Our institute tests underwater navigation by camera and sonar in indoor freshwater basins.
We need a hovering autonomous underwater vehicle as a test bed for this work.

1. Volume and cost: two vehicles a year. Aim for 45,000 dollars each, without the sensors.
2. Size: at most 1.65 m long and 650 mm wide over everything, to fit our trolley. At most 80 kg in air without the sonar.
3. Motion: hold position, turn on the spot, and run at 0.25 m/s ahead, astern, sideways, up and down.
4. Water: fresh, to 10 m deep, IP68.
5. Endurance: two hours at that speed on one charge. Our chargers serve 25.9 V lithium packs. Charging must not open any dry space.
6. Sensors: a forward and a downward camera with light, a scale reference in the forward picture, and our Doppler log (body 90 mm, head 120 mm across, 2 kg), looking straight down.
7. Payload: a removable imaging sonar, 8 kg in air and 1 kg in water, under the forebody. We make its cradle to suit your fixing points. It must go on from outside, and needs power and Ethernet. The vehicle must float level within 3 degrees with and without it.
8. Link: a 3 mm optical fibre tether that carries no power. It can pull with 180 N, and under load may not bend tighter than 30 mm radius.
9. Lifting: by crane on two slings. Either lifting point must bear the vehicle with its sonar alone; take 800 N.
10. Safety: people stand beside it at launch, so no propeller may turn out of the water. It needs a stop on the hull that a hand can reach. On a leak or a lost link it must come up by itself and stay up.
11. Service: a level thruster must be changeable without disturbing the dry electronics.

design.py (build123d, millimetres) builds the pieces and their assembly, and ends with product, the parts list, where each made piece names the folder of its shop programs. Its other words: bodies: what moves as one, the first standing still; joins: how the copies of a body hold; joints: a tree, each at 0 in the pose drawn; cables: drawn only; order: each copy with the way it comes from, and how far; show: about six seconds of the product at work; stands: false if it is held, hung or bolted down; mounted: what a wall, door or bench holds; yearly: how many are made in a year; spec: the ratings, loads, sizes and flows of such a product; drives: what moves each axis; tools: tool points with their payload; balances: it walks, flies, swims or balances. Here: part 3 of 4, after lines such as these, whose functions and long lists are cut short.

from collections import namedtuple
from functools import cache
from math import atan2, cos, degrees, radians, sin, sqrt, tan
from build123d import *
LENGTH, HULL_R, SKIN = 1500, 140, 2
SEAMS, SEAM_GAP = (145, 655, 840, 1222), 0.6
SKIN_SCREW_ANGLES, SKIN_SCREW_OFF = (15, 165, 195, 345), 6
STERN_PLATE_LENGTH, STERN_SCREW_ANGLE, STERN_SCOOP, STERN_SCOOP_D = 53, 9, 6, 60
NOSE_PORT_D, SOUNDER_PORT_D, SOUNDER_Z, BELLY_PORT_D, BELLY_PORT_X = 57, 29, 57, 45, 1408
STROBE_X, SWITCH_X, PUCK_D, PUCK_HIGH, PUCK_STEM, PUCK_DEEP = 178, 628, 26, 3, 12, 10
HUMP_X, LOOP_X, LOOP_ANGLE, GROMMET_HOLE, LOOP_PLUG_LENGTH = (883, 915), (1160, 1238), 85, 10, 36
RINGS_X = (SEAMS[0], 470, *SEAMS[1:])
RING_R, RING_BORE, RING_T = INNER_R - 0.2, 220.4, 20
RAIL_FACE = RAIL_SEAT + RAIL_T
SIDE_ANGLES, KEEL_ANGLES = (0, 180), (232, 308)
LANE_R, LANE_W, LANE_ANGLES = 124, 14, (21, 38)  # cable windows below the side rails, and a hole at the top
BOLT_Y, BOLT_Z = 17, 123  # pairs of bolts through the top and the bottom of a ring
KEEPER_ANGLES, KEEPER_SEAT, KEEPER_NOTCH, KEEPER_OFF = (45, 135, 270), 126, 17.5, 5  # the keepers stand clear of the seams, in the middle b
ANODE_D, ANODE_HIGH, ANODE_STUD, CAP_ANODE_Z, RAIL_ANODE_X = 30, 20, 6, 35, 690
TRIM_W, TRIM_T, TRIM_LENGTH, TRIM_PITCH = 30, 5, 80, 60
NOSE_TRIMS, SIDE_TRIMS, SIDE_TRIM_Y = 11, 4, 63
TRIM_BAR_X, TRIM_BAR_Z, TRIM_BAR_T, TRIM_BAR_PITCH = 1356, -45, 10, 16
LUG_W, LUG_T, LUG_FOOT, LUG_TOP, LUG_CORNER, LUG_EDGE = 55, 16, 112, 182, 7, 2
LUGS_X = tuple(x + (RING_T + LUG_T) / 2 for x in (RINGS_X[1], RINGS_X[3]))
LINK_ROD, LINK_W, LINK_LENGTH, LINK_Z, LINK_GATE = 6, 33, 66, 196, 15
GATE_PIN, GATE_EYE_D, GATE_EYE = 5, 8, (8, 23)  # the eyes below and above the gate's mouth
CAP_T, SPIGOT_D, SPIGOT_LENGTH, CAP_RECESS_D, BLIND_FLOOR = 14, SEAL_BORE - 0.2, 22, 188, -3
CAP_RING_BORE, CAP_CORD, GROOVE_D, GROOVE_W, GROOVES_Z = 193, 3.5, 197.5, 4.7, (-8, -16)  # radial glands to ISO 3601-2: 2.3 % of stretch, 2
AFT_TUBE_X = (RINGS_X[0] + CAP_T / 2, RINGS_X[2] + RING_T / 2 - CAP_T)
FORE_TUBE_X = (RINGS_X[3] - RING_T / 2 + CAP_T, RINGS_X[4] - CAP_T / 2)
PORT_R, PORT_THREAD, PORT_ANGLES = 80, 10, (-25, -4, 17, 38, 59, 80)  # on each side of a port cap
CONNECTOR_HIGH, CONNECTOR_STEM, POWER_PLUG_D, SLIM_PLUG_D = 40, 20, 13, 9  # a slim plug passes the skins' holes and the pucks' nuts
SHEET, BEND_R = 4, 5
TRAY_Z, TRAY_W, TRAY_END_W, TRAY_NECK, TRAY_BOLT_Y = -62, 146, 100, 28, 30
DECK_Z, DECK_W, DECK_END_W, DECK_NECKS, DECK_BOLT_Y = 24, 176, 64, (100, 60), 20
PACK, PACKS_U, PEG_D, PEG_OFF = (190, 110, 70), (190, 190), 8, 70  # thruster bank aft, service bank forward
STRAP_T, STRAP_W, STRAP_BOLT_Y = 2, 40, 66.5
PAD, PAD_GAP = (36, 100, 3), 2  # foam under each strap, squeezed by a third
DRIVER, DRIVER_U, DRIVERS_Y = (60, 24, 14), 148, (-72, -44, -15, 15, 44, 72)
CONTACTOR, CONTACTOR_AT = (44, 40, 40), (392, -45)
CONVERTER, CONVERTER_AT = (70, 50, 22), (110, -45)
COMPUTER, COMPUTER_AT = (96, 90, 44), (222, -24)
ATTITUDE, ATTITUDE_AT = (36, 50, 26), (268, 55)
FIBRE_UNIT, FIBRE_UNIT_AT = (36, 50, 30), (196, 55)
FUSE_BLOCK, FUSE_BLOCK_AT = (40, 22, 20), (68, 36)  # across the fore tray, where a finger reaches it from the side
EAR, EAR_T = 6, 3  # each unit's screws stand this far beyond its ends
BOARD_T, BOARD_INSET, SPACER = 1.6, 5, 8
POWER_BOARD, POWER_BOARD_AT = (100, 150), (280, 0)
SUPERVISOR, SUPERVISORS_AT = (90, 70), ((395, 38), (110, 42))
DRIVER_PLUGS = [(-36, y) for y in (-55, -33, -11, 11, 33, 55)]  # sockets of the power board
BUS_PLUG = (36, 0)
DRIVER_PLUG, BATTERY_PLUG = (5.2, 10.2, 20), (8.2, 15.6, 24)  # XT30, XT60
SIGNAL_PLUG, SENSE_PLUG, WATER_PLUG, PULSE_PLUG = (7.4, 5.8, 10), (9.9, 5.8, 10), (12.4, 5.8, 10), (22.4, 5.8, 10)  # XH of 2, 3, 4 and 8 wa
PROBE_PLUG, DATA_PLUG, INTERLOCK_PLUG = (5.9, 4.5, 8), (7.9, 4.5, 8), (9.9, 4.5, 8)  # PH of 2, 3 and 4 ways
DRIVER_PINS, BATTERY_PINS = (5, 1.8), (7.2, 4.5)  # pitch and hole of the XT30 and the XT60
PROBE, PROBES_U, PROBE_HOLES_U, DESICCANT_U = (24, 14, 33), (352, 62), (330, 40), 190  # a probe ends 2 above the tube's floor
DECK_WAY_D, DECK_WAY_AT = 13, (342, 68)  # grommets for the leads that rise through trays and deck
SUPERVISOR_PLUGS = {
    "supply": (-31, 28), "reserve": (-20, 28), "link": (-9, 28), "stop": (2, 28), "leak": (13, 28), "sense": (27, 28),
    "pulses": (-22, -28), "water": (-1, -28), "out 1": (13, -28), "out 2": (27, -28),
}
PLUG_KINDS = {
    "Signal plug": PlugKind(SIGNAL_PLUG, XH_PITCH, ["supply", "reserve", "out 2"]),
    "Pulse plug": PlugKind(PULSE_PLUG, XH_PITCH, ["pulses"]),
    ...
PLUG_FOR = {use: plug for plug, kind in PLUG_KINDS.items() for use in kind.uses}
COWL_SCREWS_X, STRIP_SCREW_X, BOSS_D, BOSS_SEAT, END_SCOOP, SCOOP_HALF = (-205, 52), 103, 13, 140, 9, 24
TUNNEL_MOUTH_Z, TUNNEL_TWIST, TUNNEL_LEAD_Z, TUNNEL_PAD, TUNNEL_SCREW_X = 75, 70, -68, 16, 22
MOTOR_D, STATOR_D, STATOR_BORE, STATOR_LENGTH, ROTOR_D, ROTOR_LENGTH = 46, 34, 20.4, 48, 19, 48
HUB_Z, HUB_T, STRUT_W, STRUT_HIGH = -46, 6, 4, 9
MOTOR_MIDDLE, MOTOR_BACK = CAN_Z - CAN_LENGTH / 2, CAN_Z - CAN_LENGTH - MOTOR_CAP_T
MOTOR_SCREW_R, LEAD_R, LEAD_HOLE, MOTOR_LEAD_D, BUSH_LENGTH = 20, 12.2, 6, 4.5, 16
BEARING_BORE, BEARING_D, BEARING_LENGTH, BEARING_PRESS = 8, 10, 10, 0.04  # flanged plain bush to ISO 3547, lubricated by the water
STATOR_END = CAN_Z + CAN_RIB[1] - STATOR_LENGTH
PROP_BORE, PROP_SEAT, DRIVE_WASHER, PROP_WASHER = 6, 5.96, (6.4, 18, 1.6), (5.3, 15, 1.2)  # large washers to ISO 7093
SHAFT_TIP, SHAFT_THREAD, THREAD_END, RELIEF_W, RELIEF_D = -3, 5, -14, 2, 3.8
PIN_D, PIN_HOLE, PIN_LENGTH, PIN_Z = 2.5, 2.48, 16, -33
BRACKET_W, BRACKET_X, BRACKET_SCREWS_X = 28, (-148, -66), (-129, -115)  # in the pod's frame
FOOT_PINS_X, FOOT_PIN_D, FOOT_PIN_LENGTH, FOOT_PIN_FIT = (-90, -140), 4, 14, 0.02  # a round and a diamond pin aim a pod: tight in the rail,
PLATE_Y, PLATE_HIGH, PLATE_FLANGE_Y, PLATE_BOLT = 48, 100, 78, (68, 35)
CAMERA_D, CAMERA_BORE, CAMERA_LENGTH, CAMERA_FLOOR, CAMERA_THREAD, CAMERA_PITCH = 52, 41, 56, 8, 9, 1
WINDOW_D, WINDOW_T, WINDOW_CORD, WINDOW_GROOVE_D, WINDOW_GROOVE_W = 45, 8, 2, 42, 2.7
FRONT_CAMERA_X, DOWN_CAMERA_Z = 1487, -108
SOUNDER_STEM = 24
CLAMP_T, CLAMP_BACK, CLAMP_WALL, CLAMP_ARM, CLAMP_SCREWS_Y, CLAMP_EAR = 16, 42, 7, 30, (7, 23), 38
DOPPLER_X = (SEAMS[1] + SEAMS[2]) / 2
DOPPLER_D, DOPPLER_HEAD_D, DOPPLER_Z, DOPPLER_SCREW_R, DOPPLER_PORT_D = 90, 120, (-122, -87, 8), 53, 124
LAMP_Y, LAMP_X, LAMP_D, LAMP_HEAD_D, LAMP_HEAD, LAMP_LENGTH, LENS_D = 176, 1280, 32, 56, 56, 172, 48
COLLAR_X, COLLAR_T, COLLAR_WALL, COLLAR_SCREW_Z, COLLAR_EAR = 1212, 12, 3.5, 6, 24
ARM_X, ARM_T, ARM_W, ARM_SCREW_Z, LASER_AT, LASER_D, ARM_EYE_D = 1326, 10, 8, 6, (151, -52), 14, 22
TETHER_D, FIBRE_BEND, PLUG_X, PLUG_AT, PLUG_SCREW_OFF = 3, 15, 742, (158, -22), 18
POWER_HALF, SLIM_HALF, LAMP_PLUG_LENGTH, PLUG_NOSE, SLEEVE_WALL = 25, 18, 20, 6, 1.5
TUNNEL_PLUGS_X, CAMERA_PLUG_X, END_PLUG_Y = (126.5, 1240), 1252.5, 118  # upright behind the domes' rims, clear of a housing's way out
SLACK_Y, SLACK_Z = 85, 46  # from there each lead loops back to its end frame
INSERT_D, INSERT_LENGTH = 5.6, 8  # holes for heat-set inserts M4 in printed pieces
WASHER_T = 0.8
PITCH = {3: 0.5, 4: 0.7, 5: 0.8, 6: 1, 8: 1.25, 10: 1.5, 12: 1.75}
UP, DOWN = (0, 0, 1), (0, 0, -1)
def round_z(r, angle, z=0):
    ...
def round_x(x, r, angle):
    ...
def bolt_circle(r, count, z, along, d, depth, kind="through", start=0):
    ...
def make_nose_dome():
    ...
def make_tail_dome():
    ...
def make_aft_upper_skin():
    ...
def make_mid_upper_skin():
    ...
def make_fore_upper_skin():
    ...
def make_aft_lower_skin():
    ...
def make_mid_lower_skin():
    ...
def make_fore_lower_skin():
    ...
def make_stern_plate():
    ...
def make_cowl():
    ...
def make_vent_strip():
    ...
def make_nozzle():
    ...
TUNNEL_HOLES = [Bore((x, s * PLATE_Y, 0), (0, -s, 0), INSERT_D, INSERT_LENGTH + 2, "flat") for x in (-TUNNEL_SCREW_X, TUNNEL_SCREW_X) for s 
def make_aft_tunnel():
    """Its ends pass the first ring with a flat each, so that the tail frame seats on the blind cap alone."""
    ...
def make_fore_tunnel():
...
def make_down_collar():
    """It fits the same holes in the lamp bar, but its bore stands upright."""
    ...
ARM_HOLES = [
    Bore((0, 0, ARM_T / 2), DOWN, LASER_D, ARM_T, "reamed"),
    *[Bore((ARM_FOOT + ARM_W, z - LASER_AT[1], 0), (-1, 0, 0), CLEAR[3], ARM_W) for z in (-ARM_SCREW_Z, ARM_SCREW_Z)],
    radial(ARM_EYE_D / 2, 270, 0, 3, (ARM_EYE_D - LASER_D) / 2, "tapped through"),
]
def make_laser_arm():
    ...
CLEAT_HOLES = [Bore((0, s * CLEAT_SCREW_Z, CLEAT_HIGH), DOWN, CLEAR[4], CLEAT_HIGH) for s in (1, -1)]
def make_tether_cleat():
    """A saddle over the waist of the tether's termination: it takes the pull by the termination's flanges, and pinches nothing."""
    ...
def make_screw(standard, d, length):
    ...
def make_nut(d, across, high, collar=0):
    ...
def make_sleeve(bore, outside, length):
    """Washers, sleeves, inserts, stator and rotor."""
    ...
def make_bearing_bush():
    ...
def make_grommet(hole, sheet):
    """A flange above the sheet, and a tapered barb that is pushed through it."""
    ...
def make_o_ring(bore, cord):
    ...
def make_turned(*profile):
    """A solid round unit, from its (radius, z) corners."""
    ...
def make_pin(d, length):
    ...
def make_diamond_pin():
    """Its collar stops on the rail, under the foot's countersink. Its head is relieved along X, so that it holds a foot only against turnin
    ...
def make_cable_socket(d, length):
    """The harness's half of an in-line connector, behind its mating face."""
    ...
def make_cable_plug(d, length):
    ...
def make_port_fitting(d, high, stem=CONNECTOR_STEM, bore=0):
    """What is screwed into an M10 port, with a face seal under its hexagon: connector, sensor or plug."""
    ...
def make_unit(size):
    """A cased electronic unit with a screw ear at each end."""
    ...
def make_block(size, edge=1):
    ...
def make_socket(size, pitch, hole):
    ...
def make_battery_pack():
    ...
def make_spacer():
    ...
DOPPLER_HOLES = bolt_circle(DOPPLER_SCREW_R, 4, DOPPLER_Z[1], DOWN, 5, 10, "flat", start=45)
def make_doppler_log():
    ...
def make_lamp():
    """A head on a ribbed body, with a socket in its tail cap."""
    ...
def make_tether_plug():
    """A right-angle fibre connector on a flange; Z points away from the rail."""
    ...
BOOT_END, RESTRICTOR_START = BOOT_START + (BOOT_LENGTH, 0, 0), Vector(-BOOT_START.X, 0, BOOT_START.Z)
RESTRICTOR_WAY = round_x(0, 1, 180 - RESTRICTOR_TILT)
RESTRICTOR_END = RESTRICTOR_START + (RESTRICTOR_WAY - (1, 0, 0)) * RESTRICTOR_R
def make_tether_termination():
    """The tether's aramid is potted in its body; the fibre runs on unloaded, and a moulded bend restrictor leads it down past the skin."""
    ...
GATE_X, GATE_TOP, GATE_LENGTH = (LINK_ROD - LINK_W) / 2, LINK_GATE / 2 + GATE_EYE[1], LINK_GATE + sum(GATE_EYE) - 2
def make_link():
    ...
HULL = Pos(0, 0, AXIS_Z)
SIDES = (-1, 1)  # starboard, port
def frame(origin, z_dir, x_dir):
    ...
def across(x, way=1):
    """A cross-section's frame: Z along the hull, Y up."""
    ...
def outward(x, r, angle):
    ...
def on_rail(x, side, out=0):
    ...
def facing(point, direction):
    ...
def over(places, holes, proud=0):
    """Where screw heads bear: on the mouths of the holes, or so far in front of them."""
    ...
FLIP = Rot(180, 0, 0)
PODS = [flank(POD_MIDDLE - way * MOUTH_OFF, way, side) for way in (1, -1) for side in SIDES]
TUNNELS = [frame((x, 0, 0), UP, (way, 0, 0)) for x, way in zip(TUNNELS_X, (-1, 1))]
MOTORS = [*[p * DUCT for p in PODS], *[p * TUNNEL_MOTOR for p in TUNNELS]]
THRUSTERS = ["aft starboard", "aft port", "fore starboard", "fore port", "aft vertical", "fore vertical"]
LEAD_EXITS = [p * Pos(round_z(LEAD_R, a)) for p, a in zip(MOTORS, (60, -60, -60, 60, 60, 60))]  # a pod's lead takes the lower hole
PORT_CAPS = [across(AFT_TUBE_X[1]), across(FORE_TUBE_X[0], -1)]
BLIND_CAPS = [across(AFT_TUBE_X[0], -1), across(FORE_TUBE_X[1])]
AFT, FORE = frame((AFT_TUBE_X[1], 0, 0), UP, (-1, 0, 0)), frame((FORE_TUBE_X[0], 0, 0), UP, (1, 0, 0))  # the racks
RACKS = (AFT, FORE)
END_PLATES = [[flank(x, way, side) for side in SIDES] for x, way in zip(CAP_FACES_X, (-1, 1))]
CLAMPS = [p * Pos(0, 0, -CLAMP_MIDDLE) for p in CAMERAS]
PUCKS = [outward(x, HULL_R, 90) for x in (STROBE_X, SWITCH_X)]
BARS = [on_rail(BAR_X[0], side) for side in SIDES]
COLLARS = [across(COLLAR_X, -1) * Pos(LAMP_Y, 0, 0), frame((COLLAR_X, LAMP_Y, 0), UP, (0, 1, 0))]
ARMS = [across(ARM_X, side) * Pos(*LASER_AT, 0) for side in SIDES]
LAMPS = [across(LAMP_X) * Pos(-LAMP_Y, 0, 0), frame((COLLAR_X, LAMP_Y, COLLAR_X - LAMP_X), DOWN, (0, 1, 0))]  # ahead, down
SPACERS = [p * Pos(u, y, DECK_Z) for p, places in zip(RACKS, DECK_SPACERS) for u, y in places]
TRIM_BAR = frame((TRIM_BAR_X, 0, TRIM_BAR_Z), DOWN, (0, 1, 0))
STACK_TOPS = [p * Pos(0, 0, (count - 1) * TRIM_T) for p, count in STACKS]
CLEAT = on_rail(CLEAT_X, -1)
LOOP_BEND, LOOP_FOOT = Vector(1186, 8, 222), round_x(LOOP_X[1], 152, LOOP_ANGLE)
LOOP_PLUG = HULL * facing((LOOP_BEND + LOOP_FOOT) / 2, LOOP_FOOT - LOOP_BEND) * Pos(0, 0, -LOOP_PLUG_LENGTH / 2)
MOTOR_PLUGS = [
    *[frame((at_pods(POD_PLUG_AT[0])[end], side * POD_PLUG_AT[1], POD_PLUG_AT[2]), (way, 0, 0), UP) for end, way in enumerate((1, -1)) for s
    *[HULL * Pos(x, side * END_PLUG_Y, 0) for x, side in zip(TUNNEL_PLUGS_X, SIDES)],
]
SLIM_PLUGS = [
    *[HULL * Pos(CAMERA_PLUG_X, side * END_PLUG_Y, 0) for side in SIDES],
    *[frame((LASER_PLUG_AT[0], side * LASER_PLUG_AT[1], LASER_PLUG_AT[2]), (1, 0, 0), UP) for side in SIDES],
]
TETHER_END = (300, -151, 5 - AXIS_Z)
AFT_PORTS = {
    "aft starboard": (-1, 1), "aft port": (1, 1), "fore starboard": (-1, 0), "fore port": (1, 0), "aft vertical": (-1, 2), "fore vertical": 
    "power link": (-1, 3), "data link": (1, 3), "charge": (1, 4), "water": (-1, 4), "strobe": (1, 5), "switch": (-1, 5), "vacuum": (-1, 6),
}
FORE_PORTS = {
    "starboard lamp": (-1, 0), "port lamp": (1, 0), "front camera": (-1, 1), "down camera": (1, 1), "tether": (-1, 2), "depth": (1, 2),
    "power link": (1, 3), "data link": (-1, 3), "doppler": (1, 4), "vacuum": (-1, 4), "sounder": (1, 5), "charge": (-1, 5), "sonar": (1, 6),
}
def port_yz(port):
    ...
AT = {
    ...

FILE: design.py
    "Belly clamp": CLAMPS[1:],
    "Echo sounder": [CLAMPS[0] * Pos(0, SOUNDER_Z, CLAMP_T / 2)],
    "Sounder nut": [CLAMPS[0] * Pos(0, SOUNDER_Z, -CLAMP_T / 2) * FLIP],
    "Insert": [*over(TUNNELS, TUNNEL_HOLES, -INSERT_LENGTH), *over(CLAMPS, CLAMP_HOLES, -INSERT_LENGTH)],
    "Strobe": PUCKS[:1],
    "Magnetic switch": PUCKS[1:],
    "Grommet": [*[outward(x, HULL_R - SKIN / 2, 90) for x in (*HUMP_X, LOOP_X[0])], outward(LOOP_X[1], HULL_R - SKIN / 2, LOOP_ANGLE)],
    "Puck nut": [p * Pos(0, 0, -SKIN - 0.4) * FLIP * Rot(0, 0, 30) for p in PUCKS],
    "Lamp bar": BARS,
    "Lamp collar": COLLARS[:1],
    "Down collar": COLLARS[1:],
    "Lamp": LAMPS,
    "Lamp lens": [p * Pos(0, 0, -6) for p in LAMPS],
    "Laser arm": ARMS,
    "Laser pointer": [across(ARM_X + ARM_T / 2) * Pos(side * LASER_AT[0], LASER_AT[1], 0) for side in SIDES],
    "Tether plug": [on_rail(PLUG_X, -1)],
    "Shore plug": [frame(TETHER_END, (1, 0, 0), (0, 1, 0))],
    "Tether cleat": [CLEAT],
    "Tether termination": [CLEAT],
    "Loop connector": [LOOP_PLUG],
    "Motor socket": MOTOR_PLUGS,
    "Motor plug": MOTOR_PLUGS,
    "Slim socket": SLIM_PLUGS,
    "Slim plug": SLIM_PLUGS,
    "Lamp plug": [p * Pos(0, 0, -LAMP_LENGTH) * FLIP for p in LAMPS],
}

# Screws, all of A4 stainless steel: standard, thread, length and places.
MOTOR_RING = bolt_circle(MOTOR_SCREW_R, 3, 0, DOWN, 3, 0)
SCREWS = {
    "Skin screw": ("ISO7380", 4, 10, [outward(x + s * SKIN_SCREW_OFF, HULL_R, a) for x in SEAMS for s in (-1, 1) for a in SKIN_SCREW_ANGLES]),
    "Stern screw": ("ISO7380", 3, 8, [outward(SEAMS[0] + SKIN_SCREW_OFF, HULL_R, a + s * STERN_SCREW_ANGLE) for a in SIDE_ANGLES for s in (1, -1)]),
    "Rail screw": ("ISO4762", 5, 16, [outward(x, RAIL_FACE, a) for a in SIDE_ANGLES + KEEL_ANGLES for x in RINGS_X]),
    "Keeper screw": ("ISO4762", 5, 25, [outward(x, KEEPER_SEAT, a) for x in (RINGS_X[2] + KEEPER_OFF, RINGS_X[3] - KEEPER_OFF) for a in KEEPER_ANGLES]),
    "Lug bolt": ("ISO4762", 8, 35, [across(x - LUG_T / 2 - RING_T, -1) * Pos(y, BOLT_Z, 0) for x in LUGS_X for y in (-BOLT_Y, BOLT_Y)]),
    "Trim bolt": ("ISO4762", 5, NOSE_TRIMS * TRIM_T + TRIM_BAR_T, over(STACK_TOPS[:1], TRIM_HOLES)),
    "Wing bolt": ("ISO4762", 5, (SIDE_TRIMS + 1) * TRIM_T, over(STACK_TOPS[1:], TRIM_HOLES)),
    "Trim bar screw": ("ISO10642", 4, 12, over([TRIM_BAR], TRIM_BAR_HOLES[:4], SHEET)),
    "Doppler bolt": ("ISO4762", 6, 35, [p * Pos(0, 0, -SHEET - RING_T) * FLIP for p in AT["Doppler nut"]]),
    "Doppler screw": ("ISO4762", 5, 12, over(AT["Doppler log"], DOPPLER_HOLES, SHEET)),
    "Cap screw": ("ISO4762", 4, 25, over(PORT_CAPS + BLIND_CAPS, CAP_HOLES)),
    "Rack screw": ("ISO4762", 4, 12, [p * facing((SHEET, y, z), (1, 0, 0)) for p in RACKS for y, z in TRAY_BOLTS + DECK_BOLTS]),
    "Guide screw": ("ISO4762", 4, 12, over(AT["Guide disc"], GUIDE_HOLES)),
    "Strap screw": ("ISO4762", 4, 6, [p * Pos(u, y, TRAY_Z + STRAP_T) for p, places in zip(RACKS, STRAP_SCREWS) for u, y in places]),
    "Unit screw": ("ISO4762", 3, 8, [p * Pos(u, y, DECK_Z + EAR_T) for p, places in zip(RACKS, UNIT_SCREWS) for u, y in places]),
    "Block screw": ("ISO4762", 3, 8, [FORE * Pos(u, y, TRAY_Z + EAR_T) for u, y in FUSE_BLOCK_SCREWS]),
    "Board screw": ("ISO4762", 3, 6, [p * Pos(0, 0, SPACER + BOARD_T) for p in SPACERS]),
    "Plate screw": ("ISO4762", 5, 12, [p * facing((SHEET, PLATE_BOLT[0], s * PLATE_BOLT[1]), (1, 0, 0)) for p in END_PLATES[0] + END_PLATES[1] for s in (1, -1)]),
    "Tunnel screw": ("ISO10642", 4, 12, over(TUNNELS, TUNNEL_HOLES, SHEET)),
    "Cradle screw": ("ISO10642", 4, 12, over(CLAMPS, CLAMP_HOLES[:4], SHEET)),
    "Clamp screw": ("ISO4762", 4, 20, [p * facing((CLAMP_EAR_W / 2, -CLAMP_EAR, 0), (1, 0, 0)) for p in CLAMPS]),
    "Foam screw": ("ISO4762", 4, 25, [p * Pos(0, 0, WASHER_T) for p in AT["Foam washer"]]),
    "Hub screw": ("ISO4762", 3, 20, over([p * Pos(0, 0, HUB_Z + HUB_T) for p in MOTORS], MOTOR_RING)),
    "Bracket screw": ("ISO4762", 3, 20, over([p * Pos(0, 0, FLANGE_BACK) * FLIP for p in MOTORS[:4]], MOTOR_RING)),
    "Motor screw": ("ISO4762", 3, 12, over([p * Pos(0, 0, MOTOR_BACK) * FLIP for p in MOTORS[4:]], MOTOR_RING)),
    "Foot screw": ("ISO4762", 5, 20, [p * facing((x, FOOT_TOP, 0), (0, 1, 0)) for p in PODS for x in BRACKET_SCREWS_X]),
    "Cowl screw": ("ISO4762", 4, 16, [p * facing((x, BOSS_SEAT, 0), (0, 1, 0)) for stations, pods in ((COWL_SCREWS_X, PODS), ([STRIP_SCREW_X], PODS[:2])) for p in pods for x in stations]),
    "Bar screw": ("ISO4762", 5, 25, over(BARS, BAR_HOLES[:2])),
    "Collar screw": ("ISO10642", 4, 25, over(BARS, BAR_HOLES[2:4])),
    "Pinch screw": ("ISO4762", 3, 16, over(COLLARS, COLLAR_HOLES[2:3])),
    "Arm screw": ("ISO4762", 3, 12, over(ARMS, ARM_HOLES[1:3])),
    "Laser set screw": ("ISO4026", 3, 4, over(ARMS, ARM_HOLES[3:])),
    "Plug screw": ("ISO4762", 4, 10, [on_rail(PLUG_X + s * PLUG_SCREW_OFF, -1, 3) for s in (1, -1)]),
    "Cleat screw": ("ISO7380", 4, 20, over([CLEAT], CLEAT_HOLES)),
}
AT.update({name: places for name, (*_, places) in SCREWS.items()})


def copies(name, piece):
    return [place * piece for place in AT[name]]


def screws(name):
    return copies(name, make_screw(*SCREWS[name][:3]))


# ---------------------------------------------------------------- cables
# The harness and its sockets are tied to rails and rings every 100 to 150; the ties aren't drawn


def lead(d, corners, place=HULL, finish="black rubber"):
    """A cable along straight runs; each corner is rounded to its fourth number, or to a little over three diameters."""
    points = [(place * Pos(*c[:3])).position for c in corners]
    ways = [(b - a).normalized() for a, b in zip(points, points[1:])]
    through = [(points[0], ways[0])]
    for corner, point, before, after in zip(corners[1:], points[1:], ways, ways[1:]):
        reach = (corner[3] if len(corner) > 3 else 3.1 * d) * tan(radians(before.get_angle(after)) / 2)
        through += [(point - before * reach, before), (point + after * reach, after)]
    through.append((points[-1], ways[-1]))
    through = [p for p, last in zip(through, [None, *through]) if not last or (p[0] - last[0]).length > 1]
    return {"d": d, "finish": finish, "through": [["hull", [round(v, 2) for v in point], [round(v, 4) for v in way]] for point, way in through]}


def fibre(corners, place=HULL):
    return lead(TETHER_D, [c if len(c) > 3 else (*c, FIBRE_BEND) for c in corners], place, "yellow plastic")


def lane(side, k, r=LANE_R):
    """One of five ways through the rings' windows."""
    angle = radians(LANE_ANGLES[0] + k * (LANE_ANGLES[1] - LANE_ANGLES[0]) / 4)
    return side * r * cos(angle), -r * sin(angle)


AFT_TIPS, FORE_TIPS = AFT_TUBE_X[1] + CAP_T + CONNECTOR_HIGH, FORE_TUBE_X[0] - CAP_T - CONNECTOR_HIGH


def from_aft(name, x):
    return [(AFT_TIPS, *port_yz(AFT_PORTS[name])), (x, *port_yz(AFT_PORTS[name]))]


def from_fore(name, x):
    return [(FORE_TIPS, *port_yz(FORE_PORTS[name])), (x, *port_yz(FORE_PORTS[name]))]


def hull_point(place):
    return tuple((HULL.inverse() * place).position)


SENSOR_LEAD_D, LAMP_LEAD_D, PUCK_LEAD_D, GAP_Y = 5, 4, 3.5, 45  # GAP_Y lies between a tunnel and its plates


def tails(place, half):
    """Where the harness enters an in-line connector, and where the unit's lead leaves it."""
    return [hull_point(place * Pos(0, 0, z)) for z in (-half, half)]

def pod_leads(k):
    """The harness comes out between rail and skin and turns back to its socket, which can be lifted out once the cowl is off."""
    side, (socket, plug) = SIDES[k % 2], tails(MOTOR_PLUGS[k], POWER_HALF)
    start, bend = (hull_point(LEAD_EXITS[k] * Pos(0, 0, z)) for z in (STATOR_END, FLANGE_BACK - 12))
    behind, ahead = tails(MOTOR_PLUGS[k], POWER_HALF + 16)
    x, turn_x = behind[0], 722 if k < 2 else 788
    return [
        lead(MOTOR_LEAD_D, [*from_aft(THRUSTERS[k], 722), (turn_x, *lane(side, 1)), (x, *lane(side, 1)), (x, side * 118, -28), behind, socket]),
        lead(MOTOR_LEAD_D, [plug, ahead, bend, start]),
    ]


def end_leads(d, place, half, way, harness, unit):
    """The harness ends in a socket behind a dome's rim; from the plug, a loop of slack leads to the end frame."""
    socket, plug = tails(place, half)
    x, y, _ = plug
    slack_y = SLACK_Y * y / END_PLUG_Y
    return [
        lead(d, [*harness, (x, *way), (x, y, -half - 10), socket]),
        lead(d, [plug, (x, y, SLACK_Z), (x, slack_y, SLACK_Z), (x, slack_y, unit[0][2]), *unit]),
    ]


def tunnel_leads(k, leave, turn_x, radius):
    way, start = lane(SIDES[k - 4], 3), hull_point(LEAD_EXITS[k] * Pos(0, 0, STATOR_END))
    wall = hull_point(TUNNELS[k - 4] * Pos(round_z(radius, TUNNEL_TWIST + 60, TUNNEL_LEAD_Z)))
    return end_leads(MOTOR_LEAD_D, MOTOR_PLUGS[k], POWER_HALF, way, [*from_aft(THRUSTERS[k], leave), (turn_x, *way)], [wall, (*start[:2], TUNNEL_LEAD_Z), start])


def camera_leads(k, name, rest):
    way, y = lane(SIDES[k], 4), SIDES[k] * GAP_Y
    return end_leads(SENSOR_LEAD_D, SLIM_PLUGS[k], SLIM_HALF, way, [*from_fore(name, 773), (773, *way)], [(1247, y, -92), (1333, y, -92), (1333, y, -15), *rest])


def lamp_leads(k, name):
    side, tail, (y, z) = SIDES[k], LAMP_X - LAMP_LENGTH - LAMP_PLUG_LENGTH, LASER_AT
    socket, plug = tails(SLIM_PLUGS[2 + k], SLIM_HALF)
    lamp = [(1118, *lane(side, 2, 121)), (1118, side * 118, -21), (1110, side * 150, -21), (tail - 13, side * 172, -29), (tail - 13, side * LAMP_Y, 0), (tail, side * LAMP_Y, 0)]
    if k:  # the port lamp points down, and its lead enters from above
        top = COLLAR_X - LAMP_X + LAMP_LENGTH + LAMP_PLUG_LENGTH
        lamp[2:] = [(1118, 152, -21), (1184, 168, 40), (1184, 168, top + 18), (COLLAR_X, LAMP_Y, top + 18), (COLLAR_X, LAMP_Y, top)]
    laser = [(1152, *lane(side, 2, 127)), (1152, side * 118, -21), (1152, *socket[1:]), socket]
    return [
        lead(LAMP_LEAD_D, [*from_fore(name, 762), (762, *lane(side, 2, 121)), *lamp]),
        lead(3, [*from_fore(name, 756), (756, *lane(side, 2, 127)), *laser]),
        lead(3, [plug, (1212, *plug[1:]), (1228, side * 144, -15), (1294, side * 144, -15), (1294, side * y, z), (ARM_X + ARM_T / 2 - 24, side * y, z)]),
    ]


def link(d, name, arch):
    """From one housing to the opposite side of the other, in an arch that lets either plug be drawn."""
    return lead(d, [*from_aft(name, AFT_TIPS + 24), (DOPPLER_X, 0, arch), *from_fore(name, FORE_TIPS - 24)[::-1]])


CAMERA_TAIL, PUCK_END = CAMERA_LENGTH - CAMERA_FLOOR, HULL_R - PUCK_DEEP
LOOP_ENDS = [hull_point(LOOP_PLUG * Pos(0, 0, z)) for z in (0, LOOP_PLUG_LENGTH)]
WET_CABLES = [
    *[c for k in range(4) for c in pod_leads(k)],
    *tunnel_leads(4, 738, 738, 48),
    *tunnel_leads(5, 728, 802, 57),
    *camera_leads(0, "front camera", [(1380, 0, 0), (FRONT_CAMERA_X - CAMERA_TAIL, 0, 0)]),
    *camera_leads(1, "down camera", [(BELLY_PORT_X, 0, -20), (BELLY_PORT_X, 0, DOWN_CAMERA_Z + CAMERA_TAIL)]),
    *lamp_leads(0, "starboard lamp"),
    *lamp_leads(1, "port lamp"),
    # The sounder's lead loops out over the back, and parts there when the nose dome comes off.
    lead(SENSOR_LEAD_D, [*from_fore("sounder", 773), (773, 0, LANE_R), (HUMP_X[0], 0, LANE_R), *[(x, 0, 156) for x in HUMP_X], (HUMP_X[1], 0, LANE_R), (LOOP_X[0], 0, LANE_R), (LOOP_X[0], 0, 150),
                         (1118, 2, 190, 30), (1132, 4, 226, 26), (*LOOP_BEND, 40), LOOP_ENDS[0]]),
    lead(SENSOR_LEAD_D, [LOOP_ENDS[1], tuple(LOOP_FOOT), tuple(round_x(LOOP_X[1], 100, LOOP_ANGLE)), (1243, GAP_Y, 84), (1340, GAP_Y, 84), (1421, GAP_Y, 70), (1421, 0, SOUNDER_Z), (FRONT_CAMERA_X - CLAMP_BACK + CLAMP_T - SOUNDER_STEM, 0, SOUNDER_Z)]),
    lead(PUCK_LEAD_D, [*from_aft("switch", 724), (724, 0, 119), (SWITCH_X, 0, 119), (SWITCH_X, 0, PUCK_END)]),
    lead(PUCK_LEAD_D, [*from_aft("strobe", 718), (718, 4, LANE_R), (260, 4, LANE_R), (210, 0, 119), (STROBE_X, 0, 119), (STROBE_X, 0, PUCK_END)]),
    link(7, "power link", 84),
    link(6, "data link", 104),
    lead(5, [*from_fore("doppler", 780), (DOPPLER_X, 0, 60), (DOPPLER_X, 0, DOPPLER_Z[2] + 36)]),
    fibre([*from_fore("tether", 774), (768, -138, 22), (690, -140, 20), (690, -140, -11), (PLUG_X - 8, -139, -10)]),
    fibre([(PLUG_X - 22, -PLUG_AT[0], PLUG_AT[1]), (712, -PLUG_AT[0], PLUG_AT[1]), (690, -142, -18), (562, -142, -18), (514, -142, 18), (470, -142, 24), (390, -142, 24), (330, -142, 18), (304, -142, 18, 30),
           (*hull_point(CLEAT * Pos(BOOT_END + (9, 0, 0))), 25), hull_point(CLEAT * Pos(BOOT_END))]),
    # The tether is some 100 m long and ends ashore; its first metre is drawn, with the shore plug on it
    fibre([hull_point(CLEAT * Pos(RESTRICTOR_END)), (*hull_point(CLEAT * Pos(RESTRICTOR_END + RESTRICTOR_WAY * 30)), 100), (TETHER_END[0] - 32, *TETHER_END[1:], 30), TETHER_END]),
]


def at_port(ports, name, u, shift=(0, 0)):
    """From a connector's inner end, in its rack's frame."""
    y, z = port_yz(ports[name])
    y, z = (-y if ports is AFT_PORTS else y) + shift[0], z + shift[1]
    return [(CONNECTOR_STEM - CAP_T, y, z), (u, y, z)]


def at_plug(k, name, z, shift=0):
    """From a plug of a supervisor board, up to the height z."""
    u, y = (a + b for a, b in zip(SUPERVISORS_AT[k], SUPERVISOR_PLUGS[name]))
    return [(u + shift, y, DECK_Z + SPACER + BOARD_T + PLUG_KINDS[PLUG_FOR[name]].size[2]), (u + shift, y, z)]


def driver_leads(k, name):
    y, z, half = DRIVERS_Y[k], DECK_Z + 10, DRIVER[0] / 2
    plug = [a + b for a, b in zip(POWER_BOARD_AT, DRIVER_PLUGS[k])]
    top = DECK_Z + SPACER + BOARD_T + DRIVER_PLUG[2]
    return [
        lead(MOTOR_LEAD_D, [*at_port(AFT_PORTS, name, 24), (90, y, z), (DRIVER_U - half, y, z)], AFT),
        lead(4, [(DRIVER_U + half, y, z), (200, y, z), (218, plug[1], top + 14), (*plug, top + 14), (*plug, top)], AFT, "red plastic"),
        lead(2, [*at_plug(0, "pulses", 60 + 2 * k, 2.5 * k - 6), (BUS_U, 0.2 * y + (10 if y > 0 else -10), 64), (250, 0.6 * y, 78), (DRIVER_U + 20, 0.95 * y, 56), (DRIVER_U + 20, 0.95 * y, DECK_Z + DRIVER[2])], AFT, "white plastic"),
    ]


def over_deck(name, y, z):
    """From a port of the fore cap, up through the deck's neck."""
    start = at_port(FORE_PORTS, name, 22)
    return [*start, (48, y, z)]


def bridge(name):
    """A wire between the first two pins of a four-way plug on the fore supervisor."""
    pitch = PLUG_KINDS[PLUG_FOR[name]].pitch
    return lead(1, [*at_plug(1, name, 46, -1.5 * pitch), *[at_plug(1, name, 58, u - pitch)[1] for u in (-6, 6)], *at_plug(1, name, 46, -pitch / 2)[::-1]], FORE, "red plastic")


def to_computer(start, y, z):
    return lead(4, [*start, (156, y, z), (COMPUTER_FACE, y, z)], FORE, "grey plastic")


CONTACTOR_FACE, CONTACTOR_SIDE, CONTACTOR_TOP = CONTACTOR_AT[0] - CONTACTOR[0] / 2, CONTACTOR_AT[1] + CONTACTOR[1] / 2, DECK_Z + CONTACTOR[2]
PACK_FACES, PACK_BACK, BUS_U = [u - PACK[0] / 2 for u in PACKS_U], PACKS_U[0] + PACK[0] / 2, POWER_BOARD_AT[0] + BUS_PLUG[0]
CONVERTER_TOP, COMPUTER_FACE, COMPUTER_TOP = DECK_Z + CONVERTER[2], COMPUTER_AT[0] - COMPUTER[0] / 2, DECK_Z + COMPUTER[2]
PROBE_Z, BUS_TOP, BUS_Y = TRAY_Z - SHEET - 12, DECK_Z + SPACER + BOARD_T + BATTERY_PLUG[2], BATTERY_PINS[0] / 2
MINUS_WAY, PROBE_WAY, SENSE_WAY = [(DECK_WAY_AT[0] + u, DECK_WAY_AT[1] + y) for u, y in ((0, -1.3), (0, 3.2), (2.6, 2))]  # they share a grommet
PLUS_WAY, RESERVE_WAY = [(DECK_WAY_AT[0], y - DECK_WAY_AT[1]) for y in (-1.3, 3.1)]  # and these the other
FUSED_FACE, FUSED_Z, FUSED_Y = FUSE_BLOCK_AT[0] - FUSE_BLOCK[1] / 2, TRAY_Z + FUSE_BLOCK[2] / 2, [FUSE_BLOCK_AT[1] + s * FUSE_BLOCK[0] / 4 for s in SIDES]
DRY_CABLES = [
    *[c for k, name in enumerate(("fore port", "aft port", "fore vertical", "aft vertical", "aft starboard", "fore starboard")) for c in driver_leads(k, name)],
    lead(6, [(PACK_BACK, -40, -30), (PACK_BACK + 14, -40, -30), (*PLUS_WAY, -30), (*PLUS_WAY, 52), (CONTACTOR_FACE, -56, 52)], AFT, "red plastic"),
    lead(6, [(380, -33, CONTACTOR_TOP), (380, -33, 88), (BUS_U, -BUS_Y, 82), (BUS_U, -BUS_Y, BUS_TOP)], AFT, "red plastic"),
    lead(6, [(PACK_BACK, 40, -30), (PACK_BACK + 14, 40, -30), (*MINUS_WAY, -30), (*MINUS_WAY, 58), (BUS_U, BUS_Y, 84), (BUS_U, BUS_Y, BUS_TOP)], AFT, "black plastic"),
    lead(4, [*at_port(AFT_PORTS, "charge", 21), (21, -40, -14), (PACK_FACES[0], -40, -14)], AFT, "red plastic"),
    lead(3, [*at_port(AFT_PORTS, "power link", 30), (110, 52, 80), (330, 52, 80), *at_plug(0, "supply", 62)[::-1]], AFT, "red plastic"),
    lead(2.5, [(PACK_BACK, -24, -14), (RESERVE_WAY[0], -24, -14), (*RESERVE_WAY, 2), (*RESERVE_WAY, 38), (RESERVE_WAY[0], 44, 38), (354, 50, 58), *at_plug(0, "reserve", 58)[::-1]], AFT, "red plastic"),
    lead(3, [*at_port(AFT_PORTS, "water", 40), (120, 30, 84), (345, 30, 84), (372, 26, 62), *at_plug(0, "water", 60)[::-1]], AFT, "grey plastic"),  # three cores: 5 V, minus and signal
    lead(3, [*at_plug(0, "out 1", 58), (408, CONTACTOR_SIDE, 58)], AFT),
    lead(3, [*at_port(AFT_PORTS, "strobe", 40), (120, 4, 94), *at_plug(0, "out 2", 94)[::-1]], AFT),
    lead(3, [*at_port(AFT_PORTS, "switch", 40), (120, 20, 88), (340, 20, 88), (392, 40, 78), *at_plug(0, "stop", 66)[::-1]], AFT),
    lead(2, [*at_port(AFT_PORTS, "switch", 14, (0, -3)), (14, 40, 36), (14, 40, -14), (PACK_FACES[0], 40, -14)], AFT, "white plastic"),
    lead(2, [*at_port(AFT_PORTS, "switch", 20, (3, 0)), *at_port(AFT_PORTS, "power link", 20, (-2, 2))[::-1]], AFT, "white plastic"),
    lead(3, [*at_port(AFT_PORTS, "data link", 30), (110, -40, 86), (290, -12, 94), (378, 4, 84), (384, 30, 62), *at_plug(0, "link", 58)[::-1]], AFT, "grey plastic"),
    lead(2, [(PACK_BACK, 20, -40), (SENSE_WAY[0] + 8, 20, -40), (SENSE_WAY[0] + 8, SENSE_WAY[1], -20), (*SENSE_WAY, 0), (*SENSE_WAY, 46), (400, 78, 50), *at_plug(0, "sense", 56)[::-1]], AFT, "green plastic"),
    lead(2, [(PROBES_U[0] - PROBE[0] / 2, 0, PROBE_Z), (PROBE_HOLES_U[0], 0, PROBE_Z), (PROBE_HOLES_U[0], 0, -20), (*PROBE_WAY, 0), (*PROBE_WAY, 68), *at_plug(0, "leak", 74)[::-1]], AFT, "blue plastic"),
    lead(5, [(PACK_FACES[1], -45, -10), (46, -45, -10), (46, -45, 66), (86, -45, 66), (86, -45, CONVERTER_TOP)], FORE, "red plastic"),
    lead(4, [(PACK_FACES[1], 20, -20), (74, 20, -20), (74, 20, TRAY_Z + FUSE_BLOCK[2])], FORE, "red plastic"),
    lead(4, [*at_port(FORE_PORTS, "power link", 30), (30, FUSED_Y[1], FUSED_Z), (FUSED_FACE, FUSED_Y[1], FUSED_Z)], FORE, "red plastic"),
    lead(2, [*at_port(FORE_PORTS, "power link", 14, (0, -3)), (14, 52, 14), (40, 40, 2), (PACK_FACES[1], 40, 2)], FORE, "white plastic"),
    lead(4, [*at_port(FORE_PORTS, "charge", 21), (21, -40, 60), (21, -40, -24), (PACK_FACES[1], -40, -24)], FORE, "red plastic"),
    lead(5, [(136, -62, CONVERTER_TOP), (136, -62, 63), (COMPUTER_FACE, -62, 63)], FORE, "red plastic"),
    lead(3, [(96, -26, CONVERTER_TOP), (96, -26, 62), *at_plug(1, "supply", 62)[::-1]], FORE, "red plastic"),
    lead(3, [*over_deck("starboard lamp", -66, 52), (112, -50, 54), *at_plug(1, "out 1", 54)[::-1]], FORE),
    lead(3, [*over_deck("port lamp", 66, 52), (100, 40, 72), *at_plug(1, "out 2", 68)[::-1]], FORE),
    # The lamps have no stop switch, and light in air too: wires bridge the fore supervisor's stop and water plugs.
    bridge("stop"),
    bridge("water"),
    to_computer([*at_plug(1, "link", 60), (148, 34, 60)], 15, 56),
    *[to_computer(over_deck(name, y, z), *end) for name, y, z, end in (("front camera", -58, 60, (-52, 61)), ("down camera", 58, 58, (7, 62)), ("depth", 48, 68, (-1, 62)), ("data link", -50, 74, (-42, 62)), ("doppler", 34, 76, (-10, 62)), ("sounder", 8, 82, (-20, 62)))],
    fibre([*over_deck("tether", -38, 82), (120, 0, 90), (FIBRE_UNIT_AT[0] - 8, 55, 76), (FIBRE_UNIT_AT[0] - 8, 55, DECK_Z + FIBRE_UNIT[2])], FORE),
    lead(3, [*at_port(FORE_PORTS, "sonar", 18, (0, -2)), (18, 38, 0), (18, FUSED_Y[0], FUSED_Z), (FUSED_FACE, FUSED_Y[0], FUSED_Z)], FORE, "red plastic"),
    lead(3, [*at_port(FORE_PORTS, "sonar", 16, (0, 2)), (36, 22, 60), (70, 24, 88), (150, 40, 84), (FIBRE_UNIT_AT[0] - 8, 40, 84), (FIBRE_UNIT_AT[0] - 8, 40, DECK_Z + FIBRE_UNIT[2])], FORE, "blue plastic"),
    lead(2, [(PACK_FACES[1], 48, -2), (54, 48, -2), (54, 82, 10), (54, 82, 48), (118, 82, 48), *at_plug(1, "sense", 56)[::-1]], FORE, "green plastic"),
    lead(4, [(205, 10, COMPUTER_TOP), (205, 10, 83), (205, 42, 83), (205, 42, DECK_Z + FIBRE_UNIT[2])], FORE, "blue plastic"),
    lead(4, [(260, 10, COMPUTER_TOP), (260, 10, 83), (260, 42, 83), (260, 42, DECK_Z + ATTITUDE[2])], FORE, "grey plastic"),
    lead(2, [(PROBES_U[1] - PROBE[0] / 2, 0, PROBE_Z), (PROBE_HOLES_U[1], 0, PROBE_Z), (PROBE_HOLES_U[1], 0, -30), (48, 76, 10), (48, 76, 54), (100, 78, 54), *at_plug(1, "leak", 54)[::-1]], FORE, "blue plastic"),
]

if __name__ == "__main__":
    puck = make_turned((PUCK_STEM / 2, -PUCK_DEEP), (PUCK_STEM / 2, 0), (PUCK_D / 2, 0), (PUCK_D / 2, PUCK_HIGH - 1), (PUCK_D / 2 - 1, PUCK_HIGH))
    assembly = Compound(children=[
        *copies("Frame ring", make_frame_ring()),  # Frame ring
        *copies("Side rail", make_side_rail()),  # Side rail
        *copies("Keel rail", make_keel_rail()),  # Keel rail
        *copies("Lifting lug", make_lifting_lug()),  # Lifting lug
        *copies("Trim weight", make_trim_weight()),  # Trim weight
        *copies("Trim bar", make_trim_bar()),  # Trim bar
        *copies("Doppler bracket", make_doppler_bracket()),  # Doppler bracket
        *copies("Nose dome", make_nose_dome()),  # Nose dome
        *copies("Tail dome", make_tail_dome()),  # Tail dome
        *copies("Aft upper skin", make_aft_upper_skin()),  # Aft upper skin
        *copies("Mid upper skin", make_mid_upper_skin()),  # Mid upper skin
        *copies("Fore upper skin", make_fore_upper_skin()),  # Fore upper skin
        *copies("Aft lower skin", make_aft_lower_skin()),  # Aft lower skin
        *copies("Mid lower skin", make_mid_lower_skin()),  # Mid lower skin
        *copies("Fore lower skin", make_fore_lower_skin()),  # Fore lower skin
        *copies("Stern plate", make_stern_plate()),  # Stern plate
        *copies("Cowl", make_cowl()),  # Cowl
        *copies("Vent strip", make_vent_strip()),  # Vent strip
        *copies("Saddle foam", make_saddle_foam()),  # Saddle foam
        *copies("Foam block", make_foam_block()),  # Foam block
        *copies("Tail foam", make_tail_foam()),  # Tail foam
        *copies("Nose foam", make_nose_foam()),  # Nose foam
        *copies("Brow foam", make_brow_foam()),  # Brow foam
        *copies("Tail plate", make_tail_plate()),  # Tail plate
        *copies("Nose plate", make_nose_plate()),  # Nose plate
        *copies("Aft tube", make_aft_tube()),  # Aft tube
        *copies("Fore tube", make_fore_tube()),  # Fore tube
        *copies("Port cap", make_port_cap()),  # Port cap
        *copies("Blind cap", make_blind_cap()),  # Blind cap
        *copies("Aft tray", make_aft_tray()),  # Aft tray
        *copies("Fore tray", make_fore_tray()),  # Fore tray
        *copies("Driver deck", make_driver_deck()),  # Driver deck
        *copies("Computer deck", make_computer_deck()),  # Computer deck
        *copies("Guide disc", make_guide_disc()),  # Guide disc
        *copies("Battery strap", make_battery_strap()),  # Battery strap
        *copies("Power board", make_power_board()),  # Power board
        *copies("Supervisor board", make_supervisor_board()),  # Supervisor board
        *copies("Nozzle", make_nozzle()),  # Nozzle
        *copies("Thruster bracket", make_thruster_bracket()),  # Thruster bracket
        *copies("Aft tunnel", make_aft_tunnel()),  # Aft tunnel
        *copies("Fore tunnel", make_fore_tunnel()),  # Fore tunnel
        *copies("Motor can", make_motor_can()),  # Motor can
        *copies("Motor cap", make_motor_cap()),  # Motor cap
        *copies("Shaft", make_shaft()),  # Shaft
        *copies("Right propeller", make_right_propeller()),  # Right propeller
        *copies("Left propeller", make_left_propeller()),  # Left propeller
        *copies("Camera housing", make_camera_housing()),  # Camera housing
        *copies("Camera bezel", make_camera_bezel()),  # Camera bezel
        *copies("Camera window", make_camera_window()),  # Camera window
        *copies("Camera clamp", make_camera_clamp()),  # Camera clamp
        *copies("Belly clamp", make_belly_clamp()),  # Belly clamp
        *copies("Lamp bar", make_lamp_bar()),  # Lamp bar
        *copies("Lamp collar", make_lamp_collar()),  # Lamp collar
        *copies("Down collar", make_down_collar()),  # Down collar
        *copies("Laser arm", make_laser_arm()),  # Laser arm
        *copies("Tether cleat", make_tether_cleat()),  # Tether cleat
        *copies("Stator", make_sleeve(STATOR_BORE, STATOR_D, STATOR_LENGTH)),  # Stator
        *copies("Rotor", make_sleeve(BEARING_BORE, ROTOR_D, ROTOR_LENGTH)),  # Rotor
        *copies("Bearing bush", make_bearing_bush()),  # Bearing bush
        *copies("Drive washer", make_sleeve(*DRIVE_WASHER)),  # Drive washer
        *copies("Drive pin", make_pin(PIN_D, PIN_LENGTH)),  # Drive pin
        *copies("Foot pin", make_pin(FOOT_PIN_D, FOOT_PIN_LENGTH)),  # Foot pin
        *copies("Diamond pin", make_diamond_pin()),  # Diamond pin
        *copies("Lead bush", make_sleeve(MOTOR_LEAD_D, LEAD_HOLE + 0.2, BUSH_LENGTH)),  # Lead bush
        *copies("Propeller washer", make_sleeve(*PROP_WASHER)),  # Propeller washer
        *copies("Propeller nut", make_nut(SHAFT_THREAD, 8, 4.7, 1.5)),  # Propeller nut
        *copies("Link", make_link()),  # Link
        *copies("Link gate", make_turned((GATE_PIN / 2, -GATE_LENGTH), (GATE_PIN / 2, 0), (GATE_EYE_D / 2, 0), (GATE_EYE_D / 2 - 1, 2))),  # Link gate
        *copies("Shore plug", make_turned((2.5, 0), (4, 18), (5, 18), (5, 32), (1.25, 32), (1.25, 40))),  # Shore plug
        *copies("Driver plug", make_socket(DRIVER_PLUG, *DRIVER_PINS)),  # Driver plug
        *copies("Battery plug", make_socket(BATTERY_PLUG, *BATTERY_PINS)),  # Battery plug
        *copies("Signal plug", make_block(SIGNAL_PLUG, 0.5)),  # Signal plug
        *copies("Pulse plug", make_block(PULSE_PLUG, 0.5)),  # Pulse plug
        *copies("Sense plug", make_block(SENSE_PLUG, 0.5)),  # Sense plug
        *copies("Water plug", make_block(WATER_PLUG, 0.5)),  # Water plug
        *copies("Probe plug", make_block(PROBE_PLUG, 0.5)),  # Probe plug
        *copies("Data plug", make_block(DATA_PLUG, 0.5)),  # Data plug
        *copies("Interlock plug", make_block(INTERLOCK_PLUG, 0.5)),  # Interlock plug
        *copies("Doppler log", make_doppler_log()),  # Doppler log
        *copies("Doppler nut", make_nut(6, 10, 5.2, 1.8)),  # Doppler nut
        *copies("Foam washer", make_sleeve(4.3, 9, WASHER_T)),  # Foam washer
        *copies("Cap O-ring", make_o_ring(GROOVE_D, CAP_CORD)),  # Cap O-ring
        *copies("Bulkhead connector", make_port_fitting(POWER_PLUG_D, CONNECTOR_HIGH)),  # Bulkhead connector
        *copies("Signal connector", make_port_fitting(SLIM_PLUG_D, CONNECTOR_HIGH)),  # Signal connector
        *copies("Fibre penetrator", make_port_fitting(POWER_PLUG_D, CONNECTOR_HIGH)),  # Fibre penetrator
        *copies("Immersion switch", make_port_fitting(10, 16)),  # Immersion switch
        *copies("Anode", make_turned((2, -ANODE_STUD), (2, 0), (ANODE_D / 2, 0), (ANODE_D / 2, ANODE_HIGH - 3), (ANODE_D / 2 - 3, ANODE_HIGH))),  # Anode
        *copies("Vacuum plug", make_port_fitting(14, 16)),  # Vacuum plug
        *copies("Depth sensor", make_port_fitting(17, 30)),  # Depth sensor
        *copies("Thruster pack", make_battery_pack()),  # Thruster pack
        *copies("Service pack", make_battery_pack()),  # Service pack
        *copies("Strap pad", make_block(PAD, 0.5)),  # Strap pad
        *copies("Motor driver", make_unit(DRIVER)),  # Motor driver
        *copies("Contactor", make_unit(CONTACTOR)),  # Contactor
        *copies("Converter", make_unit(CONVERTER)),  # Converter
        *copies("Computer", make_unit(COMPUTER)),  # Computer
        *copies("Attitude unit", make_unit(ATTITUDE)),  # Attitude unit
        *copies("Fibre converter", make_unit(FIBRE_UNIT)),  # Fibre converter
        *copies("Fuse block", make_unit(FUSE_BLOCK)),  # Fuse block
        *copies("Leak probe", make_block(PROBE)),  # Leak probe
        *copies("Desiccant", make_block((70, 50, 12), 4)),  # Desiccant
        *copies("Spacer", make_spacer()),  # Spacer
        *copies("Window O-ring", make_o_ring(WINDOW_GROOVE_D, WINDOW_CORD)),  # Window O-ring
        *copies("Camera", make_turned((20.4, 0), (20.4, 18), (11, 18), (11, 30), (15, 32), (15, 39))),  # Camera
        *copies("Camera connector", make_port_fitting(14, 20, CAMERA_FLOOR, SENSOR_LEAD_D + 0.2)),  # Camera connector
        *copies("Echo sounder", make_turned((PORT_THREAD / 2, -SOUNDER_STEM), (PORT_THREAD / 2, 0), (13, 0), (13, 15), (12, 16))),  # Echo sounder
        *copies("Sounder nut", make_nut(PORT_THREAD, 16, 5)),  # Sounder nut
        *copies("Insert", make_sleeve(4, INSERT_D, INSERT_LENGTH)),  # Insert
        *copies("Strobe", puck),  # Strobe
        *copies("Magnetic switch", puck),  # Magnetic switch
        *copies("Puck nut", make_nut(PUCK_STEM, 18, 6)),  # Puck nut
        *copies("Grommet", make_grommet(GROMMET_HOLE, SKIN)),  # Grommet
        *copies("Deck grommet", make_grommet(DECK_WAY_D, SHEET)),  # Deck grommet
        *copies("Lamp", make_lamp()),  # Lamp
        *copies("Lamp lens", make_turned((LENS_D / 2, 0), (LENS_D / 2, 5))),  # Lamp lens
        *copies("Laser pointer", make_turned((4, -24), (LASER_D / 2 - 0.02, -20), (LASER_D / 2 - 0.02, 0), (9, 0), (9, 9), (8, 10))),  # Laser pointer
        *copies("Tether plug", make_tether_plug()),  # Tether plug
        *copies("Tether termination", make_tether_termination()),  # Tether termination
        *copies("Loop connector", make_turned((3, 0), (SLIM_PLUG_D / 2, 7), (SLIM_PLUG_D / 2, LOOP_PLUG_LENGTH - 7), (3, LOOP_PLUG_LENGTH))),  # Loop connector
        *copies("Motor socket", make_cable_socket(POWER_PLUG_D, POWER_HALF)),  # Motor socket
        *copies("Motor plug", make_cable_plug(POWER_PLUG_D, POWER_HALF)),  # Motor plug
        *copies("Slim socket", make_cable_socket(SLIM_PLUG_D, SLIM_HALF)),  # Slim socket
        *copies("Slim plug", make_cable_plug(SLIM_PLUG_D, SLIM_HALF)),  # Slim plug
        *copies("Lamp plug", make_cable_plug(POWER_PLUG_D, LAMP_PLUG_LENGTH)),  # Lamp plug
        *screws("Skin screw"),  # Skin screw
        *screws("Stern screw"),  # Stern screw
        *screws("Rail screw"),  # Rail screw
        *screws("Keeper screw"),  # Keeper screw
        *screws("Lug bolt"),  # Lug bolt
        *screws("Trim bolt"),  # Trim bolt
        *screws("Wing bolt"),  # Wing bolt
        *screws("Trim bar screw"),  # Trim bar screw
        *screws("Doppler bolt"),  # Doppler bolt
        *screws("Doppler screw"),  # Doppler screw
        *screws("Cap screw"),  # Cap screw
        *screws("Rack screw"),  # Rack screw
        *screws("Guide screw"),  # Guide screw
        *screws("Strap screw"),  # Strap screw
        *screws("Unit screw"),  # Unit screw
        *screws("Block screw"),  # Block screw
        *screws("Board screw"),  # Board screw
        *screws("Plate screw"),  # Plate screw
        *screws("Tunnel screw"),  # Tunnel screw
        *screws("Cradle screw"),  # Cradle screw
        *screws("Clamp screw"),  # Clamp screw
        *screws("Foam screw"),  # Foam screw
        *screws("Hub screw"),  # Hub screw
        *screws("Bracket screw"),  # Bracket screw
        *screws("Motor screw"),  # Motor screw
        *screws("Foot screw"),  # Foot screw
        *screws("Cowl screw"),  # Cowl screw
        *screws("Bar screw"),  # Bar screw
        *screws("Collar screw"),  # Collar screw
        *screws("Pinch screw"),  # Pinch screw
        *screws("Arm screw"),  # Arm screw
        *screws("Laser set screw"),  # Laser set screw
        *screws("Plug screw"),  # Plug screw
        *screws("Cleat screw"),  # Cleat screw
    ])

# ---------------------------------------------------------------- the product

YELLOW, GREY, BLACK, STEEL = "#f0dc14 paint", "#c6ccd2 paint", "#1b1c1f anodised", "stainless steel"
BAR, PLATE, STAINLESS = "aluminium 6061-T6", "aluminium 5052-H32", "stainless steel 316"


def made(material, finish, *names):
    return {n: {"folder": n.lower().replace(" ", "_"), "material": material, "finish": finish} for n in names}


def bought(name, finish, material, grams=None, threads=()):
    return {"bought": name, "finish": finish, "material": material, **({"grams": grams} if grams else {}), **({"threads": list(threads)} if threads else {})}


def thread(male, d, start, end, pitch=None):
    return {"male": male, "d": d, "pitch": pitch or PITCH[d], "from": list(start), "to": list(end)}


def port_thread(stem=CONNECTOR_STEM):
    return [thread(True, PORT_THREAD, (0, 0, 0), (0, 0, -stem))]


PUCK_THREAD = [thread(True, PUCK_STEM, (0, 0, 0), (0, 0, -PUCK_DEEP), 1.5)]
STATOR_AND_ROTOR = "frameless brushless motor 34 x 48, potted stator and sleeved rotor with a ground end ring, 26 V 10 A 260 W"
LINK_NAME = "stainless oval shackle 6 x 66 with its screw pin, working load 400 kg"
LAMP_NAME = "underwater LED lamp 18 to 32 V 20 W with its window and its wet-mate plug"
MOTOR_CONNECTOR = "keyed in-line wet-mate connector with locking sleeve, socket and plug, 3 way 15 A"
SLIM_CONNECTOR = "slim keyed in-line wet-mate connector with locking sleeve, socket and plug, 8 way 3 A"
PACK_NAME = "lithium-ion battery pack 7S 25.9 V 500 Wh with protection, thermistor, enable line, fused charge, sense and auxiliary leads and a main fuse of {} A"

PIECES = {
    **made(PLATE, YELLOW, "Nose dome", "Tail dome", *[n for n in AT if n.endswith(" skin")]),
    **made(PLATE, GREY, "Stern plate"),
    **made("PA12", GREY, "Cowl"),
    **made("ASA", GREY, "Vent strip"),
    **made(BAR, BLACK, "Frame ring", "Side rail", "Keel rail", "Aft tube", "Fore tube", "Port cap", "Blind cap", "Motor can", "Motor cap", "Camera housing", "Camera bezel", "Lamp bar", "Thruster bracket", "Trim bar"),
    **made(BAR, "aluminium", "Lamp collar", "Down collar", "Laser arm"),
    **made(PLATE, BLACK, "Doppler bracket", "Tail plate", "Nose plate"),
    **made(PLATE, "aluminium", "Aft tray", "Fore tray", "Driver deck", "Computer deck", "Battery strap"),
    **made(STAINLESS, STEEL, "Lifting lug", "Trim weight", "Shaft"),
    **made("foam", "#2a2c2e foam", "Saddle foam", "Foam block", "Tail foam", "Nose foam", "Brow foam"),
    **made("PA12", "#24382f plastic", "Nozzle"),
    **made("PA12", "black plastic", "Aft tunnel", "Fore tunnel", "Right propeller", "Left propeller", "Camera clamp", "Belly clamp", "Tether cleat"),
    **made("acetal (POM)", "white plastic", "Guide disc"),
    **made("acrylic", "clear", "Camera window"),
    **made("FR4", "green plastic", "Power board", "Supervisor board"),
    "Stator": bought(STATOR_AND_ROTOR, "copper", "copper", 175),

    "Rotor": bought(STATOR_AND_ROTOR, STEEL, STAINLESS, 75),
    "Bearing bush": bought("flanged polymer plain bush 8 x 10 x 10 for running under water", "#4a4d52 plastic", "PPS-GF40", 0.6),
    "Drive washer": bought("large washer 6.4 x 18 x 1.6 to ISO 7093", STEEL, STAINLESS, 2.8),
    "Drive pin": bought("ISO2338 2.5x16", STEEL, STAINLESS),
    "Foot pin": bought(f"ISO2338 {FOOT_PIN_D}x{FOOT_PIN_LENGTH}", STEEL, STAINLESS),
    "Diamond pin": bought("shouldered diamond locating pin 4 m6, 14 long, with a press shank of 8", STEEL, STAINLESS, 1.4),
    "Lead bush": bought("rubber cable sleeve 4.5 x 16", "black rubber", "rubber CR"),
    "Propeller washer": bought("large washer 5.3 x 15 x 1.2 to ISO 7093", STEEL, STAINLESS, 1.5),
    "Propeller nut": bought("ISO7040 M5", STEEL, STAINLESS),
    "Doppler nut": bought("ISO7040 M6", STEEL, STAINLESS),
    "Puck nut": bought("ISO4035 M12x1.5", STEEL, STAINLESS),
    "Sounder nut": bought("ISO4035 M10", STEEL, STAINLESS),
    "Insert": bought("knurled heat-set insert M4 x 8", STEEL, STAINLESS, 1, [thread(False, 4, (0, 0, INSERT_LENGTH), (0, 0, 0))]),
    "Foam washer": bought("ISO7089 M4", STEEL, STAINLESS),
    # The caps' O-rings are drawn as they sit, stretched onto their grooves
    "Cap O-ring": bought(f"ORING {CAP_RING_BORE}x{CAP_CORD}", "black rubber", "rubber NBR"),
    "Window O-ring": bought("ORING 42x2", "black rubber", "rubber NBR"),
    "Grommet": bought("split grommet 6 x 10 for sheet of 2", "black rubber", "rubber CR"),
    "Deck grommet": bought("open grommet 9 x 13 for sheet of 4", "black rubber", "rubber CR"),
    "Link": bought(LINK_NAME, STEEL, STAINLESS, 31, [thread(False, GATE_PIN, (GATE_X, 0, -LINK_GATE / 2), (GATE_X, 0, GATE_TOP - GATE_LENGTH))]),
    "Link gate": bought(LINK_NAME, STEEL, STAINLESS, 6, [thread(True, GATE_PIN, (0, 0, -GATE_TOP - LINK_GATE / 2), (0, 0, -GATE_LENGTH))]),
    "Shore plug": bought("ST fibre plug on the tether's shore end", STEEL, STAINLESS, 8),
    "Driver plug": bought("keyed board socket XT30 with its plug, 15 A", "yellow plastic", "PA6", 3),
    "Battery plug": bought("keyed board socket XT60 with its plug, 60 A", "yellow plastic", "PA6", 7),
    "Signal plug": bought("keyed board socket JST XH 2 way with its plug, 3 A", "white plastic", "PA6", 1),
    "Pulse plug": bought("keyed board socket JST XH 8 way with its plug, 3 A", "white plastic", "PA6", 2),
    "Sense plug": bought("keyed board socket JST XH 3 way with its plug, 3 A", "white plastic", "PA6", 1),
    "Water plug": bought("keyed board socket JST XH 4 way with its plug, 3 A", "white plastic", "PA6", 1),
    "Probe plug": bought("keyed board socket JST PH 2 way with its plug, 2 A", "white plastic", "PA6", 0.3),
    "Data plug": bought("keyed board socket JST PH 3 way with its plug, 2 A", "white plastic", "PA6", 0.4),
    "Interlock plug": bought("keyed board socket JST PH 4 way with its plug, 2 A", "white plastic", "PA6", 0.5),
    "Doppler log": bought("Doppler velocity log 600 kHz, 12 V 5 W", "#26282b plastic", "acetal (POM)", 2000, [thread(False, 5, h.at, h.at + Vector(0, 0, -h.depth)) for h in DOPPLER_HOLES]),
    "Bulkhead connector": bought("keyed wet-mate bulkhead connector M10 with face seal and plug, 15 A", "black rubber", STAINLESS, 45, port_thread()),
    "Signal connector": bought("keyed wet-mate bulkhead connector M10 with face seal and slim plug, 8 way 3 A", "black rubber", STAINLESS, 35, port_thread()),
    "Fibre penetrator": bought("optical bulkhead connector M10 with face seal and plug, one single-mode fibre", STEEL, STAINLESS, 45, port_thread()),
    "Immersion switch": bought("optical immersion switch M10 with face seal, 5 V, high when wet, 7 bar", STEEL, STAINLESS, 24, port_thread()),
    "Loop connector": bought("slim in-line wet-mate connector with its plug, 4 way 3 A", "black rubber", "rubber CR", 5),
    **dict.fromkeys(("Motor socket", "Motor plug"), bought(MOTOR_CONNECTOR, "black rubber", "rubber CR", 8)),
    **dict.fromkeys(("Slim socket", "Slim plug"), bought(SLIM_CONNECTOR, "black rubber", "rubber CR", 3)),
    "Anode": bought("magnesium sacrificial anode 30 x 20 with M4 stud, for fresh water", "aluminium", "magnesium", 25, [thread(True, 4, (0, 0, 0), (0, 0, -ANODE_STUD))]),
    "Camera connector": bought("cable penetrator M10 with face seal", "black rubber", STAINLESS, 20, port_thread(CAMERA_FLOOR)),
    "Vacuum plug": bought("vacuum test plug M10 with relief valve and face seal", STEEL, STAINLESS, 28, port_thread()),
    "Depth sensor": bought("pressure sensor 0 to 3 bar M10 with face seal, 5 V", STEEL, STAINLESS, 55, port_thread()),
    "Thruster pack": bought(PACK_NAME.format(70), "#2458a8 plastic", "ABS V0", 3000),
    "Service pack": bought(PACK_NAME.format(10), "#2458a8 plastic", "ABS V0", 3000),
    "Strap pad": bought("self-adhesive foam strip 36 x 3, cut to 100", "#2a2c2e foam", "foam", 2),
    "Motor driver": bought("sensorless brushless motor driver 36 V 30 A, reversing", "#a82420 plastic", BAR, 45),
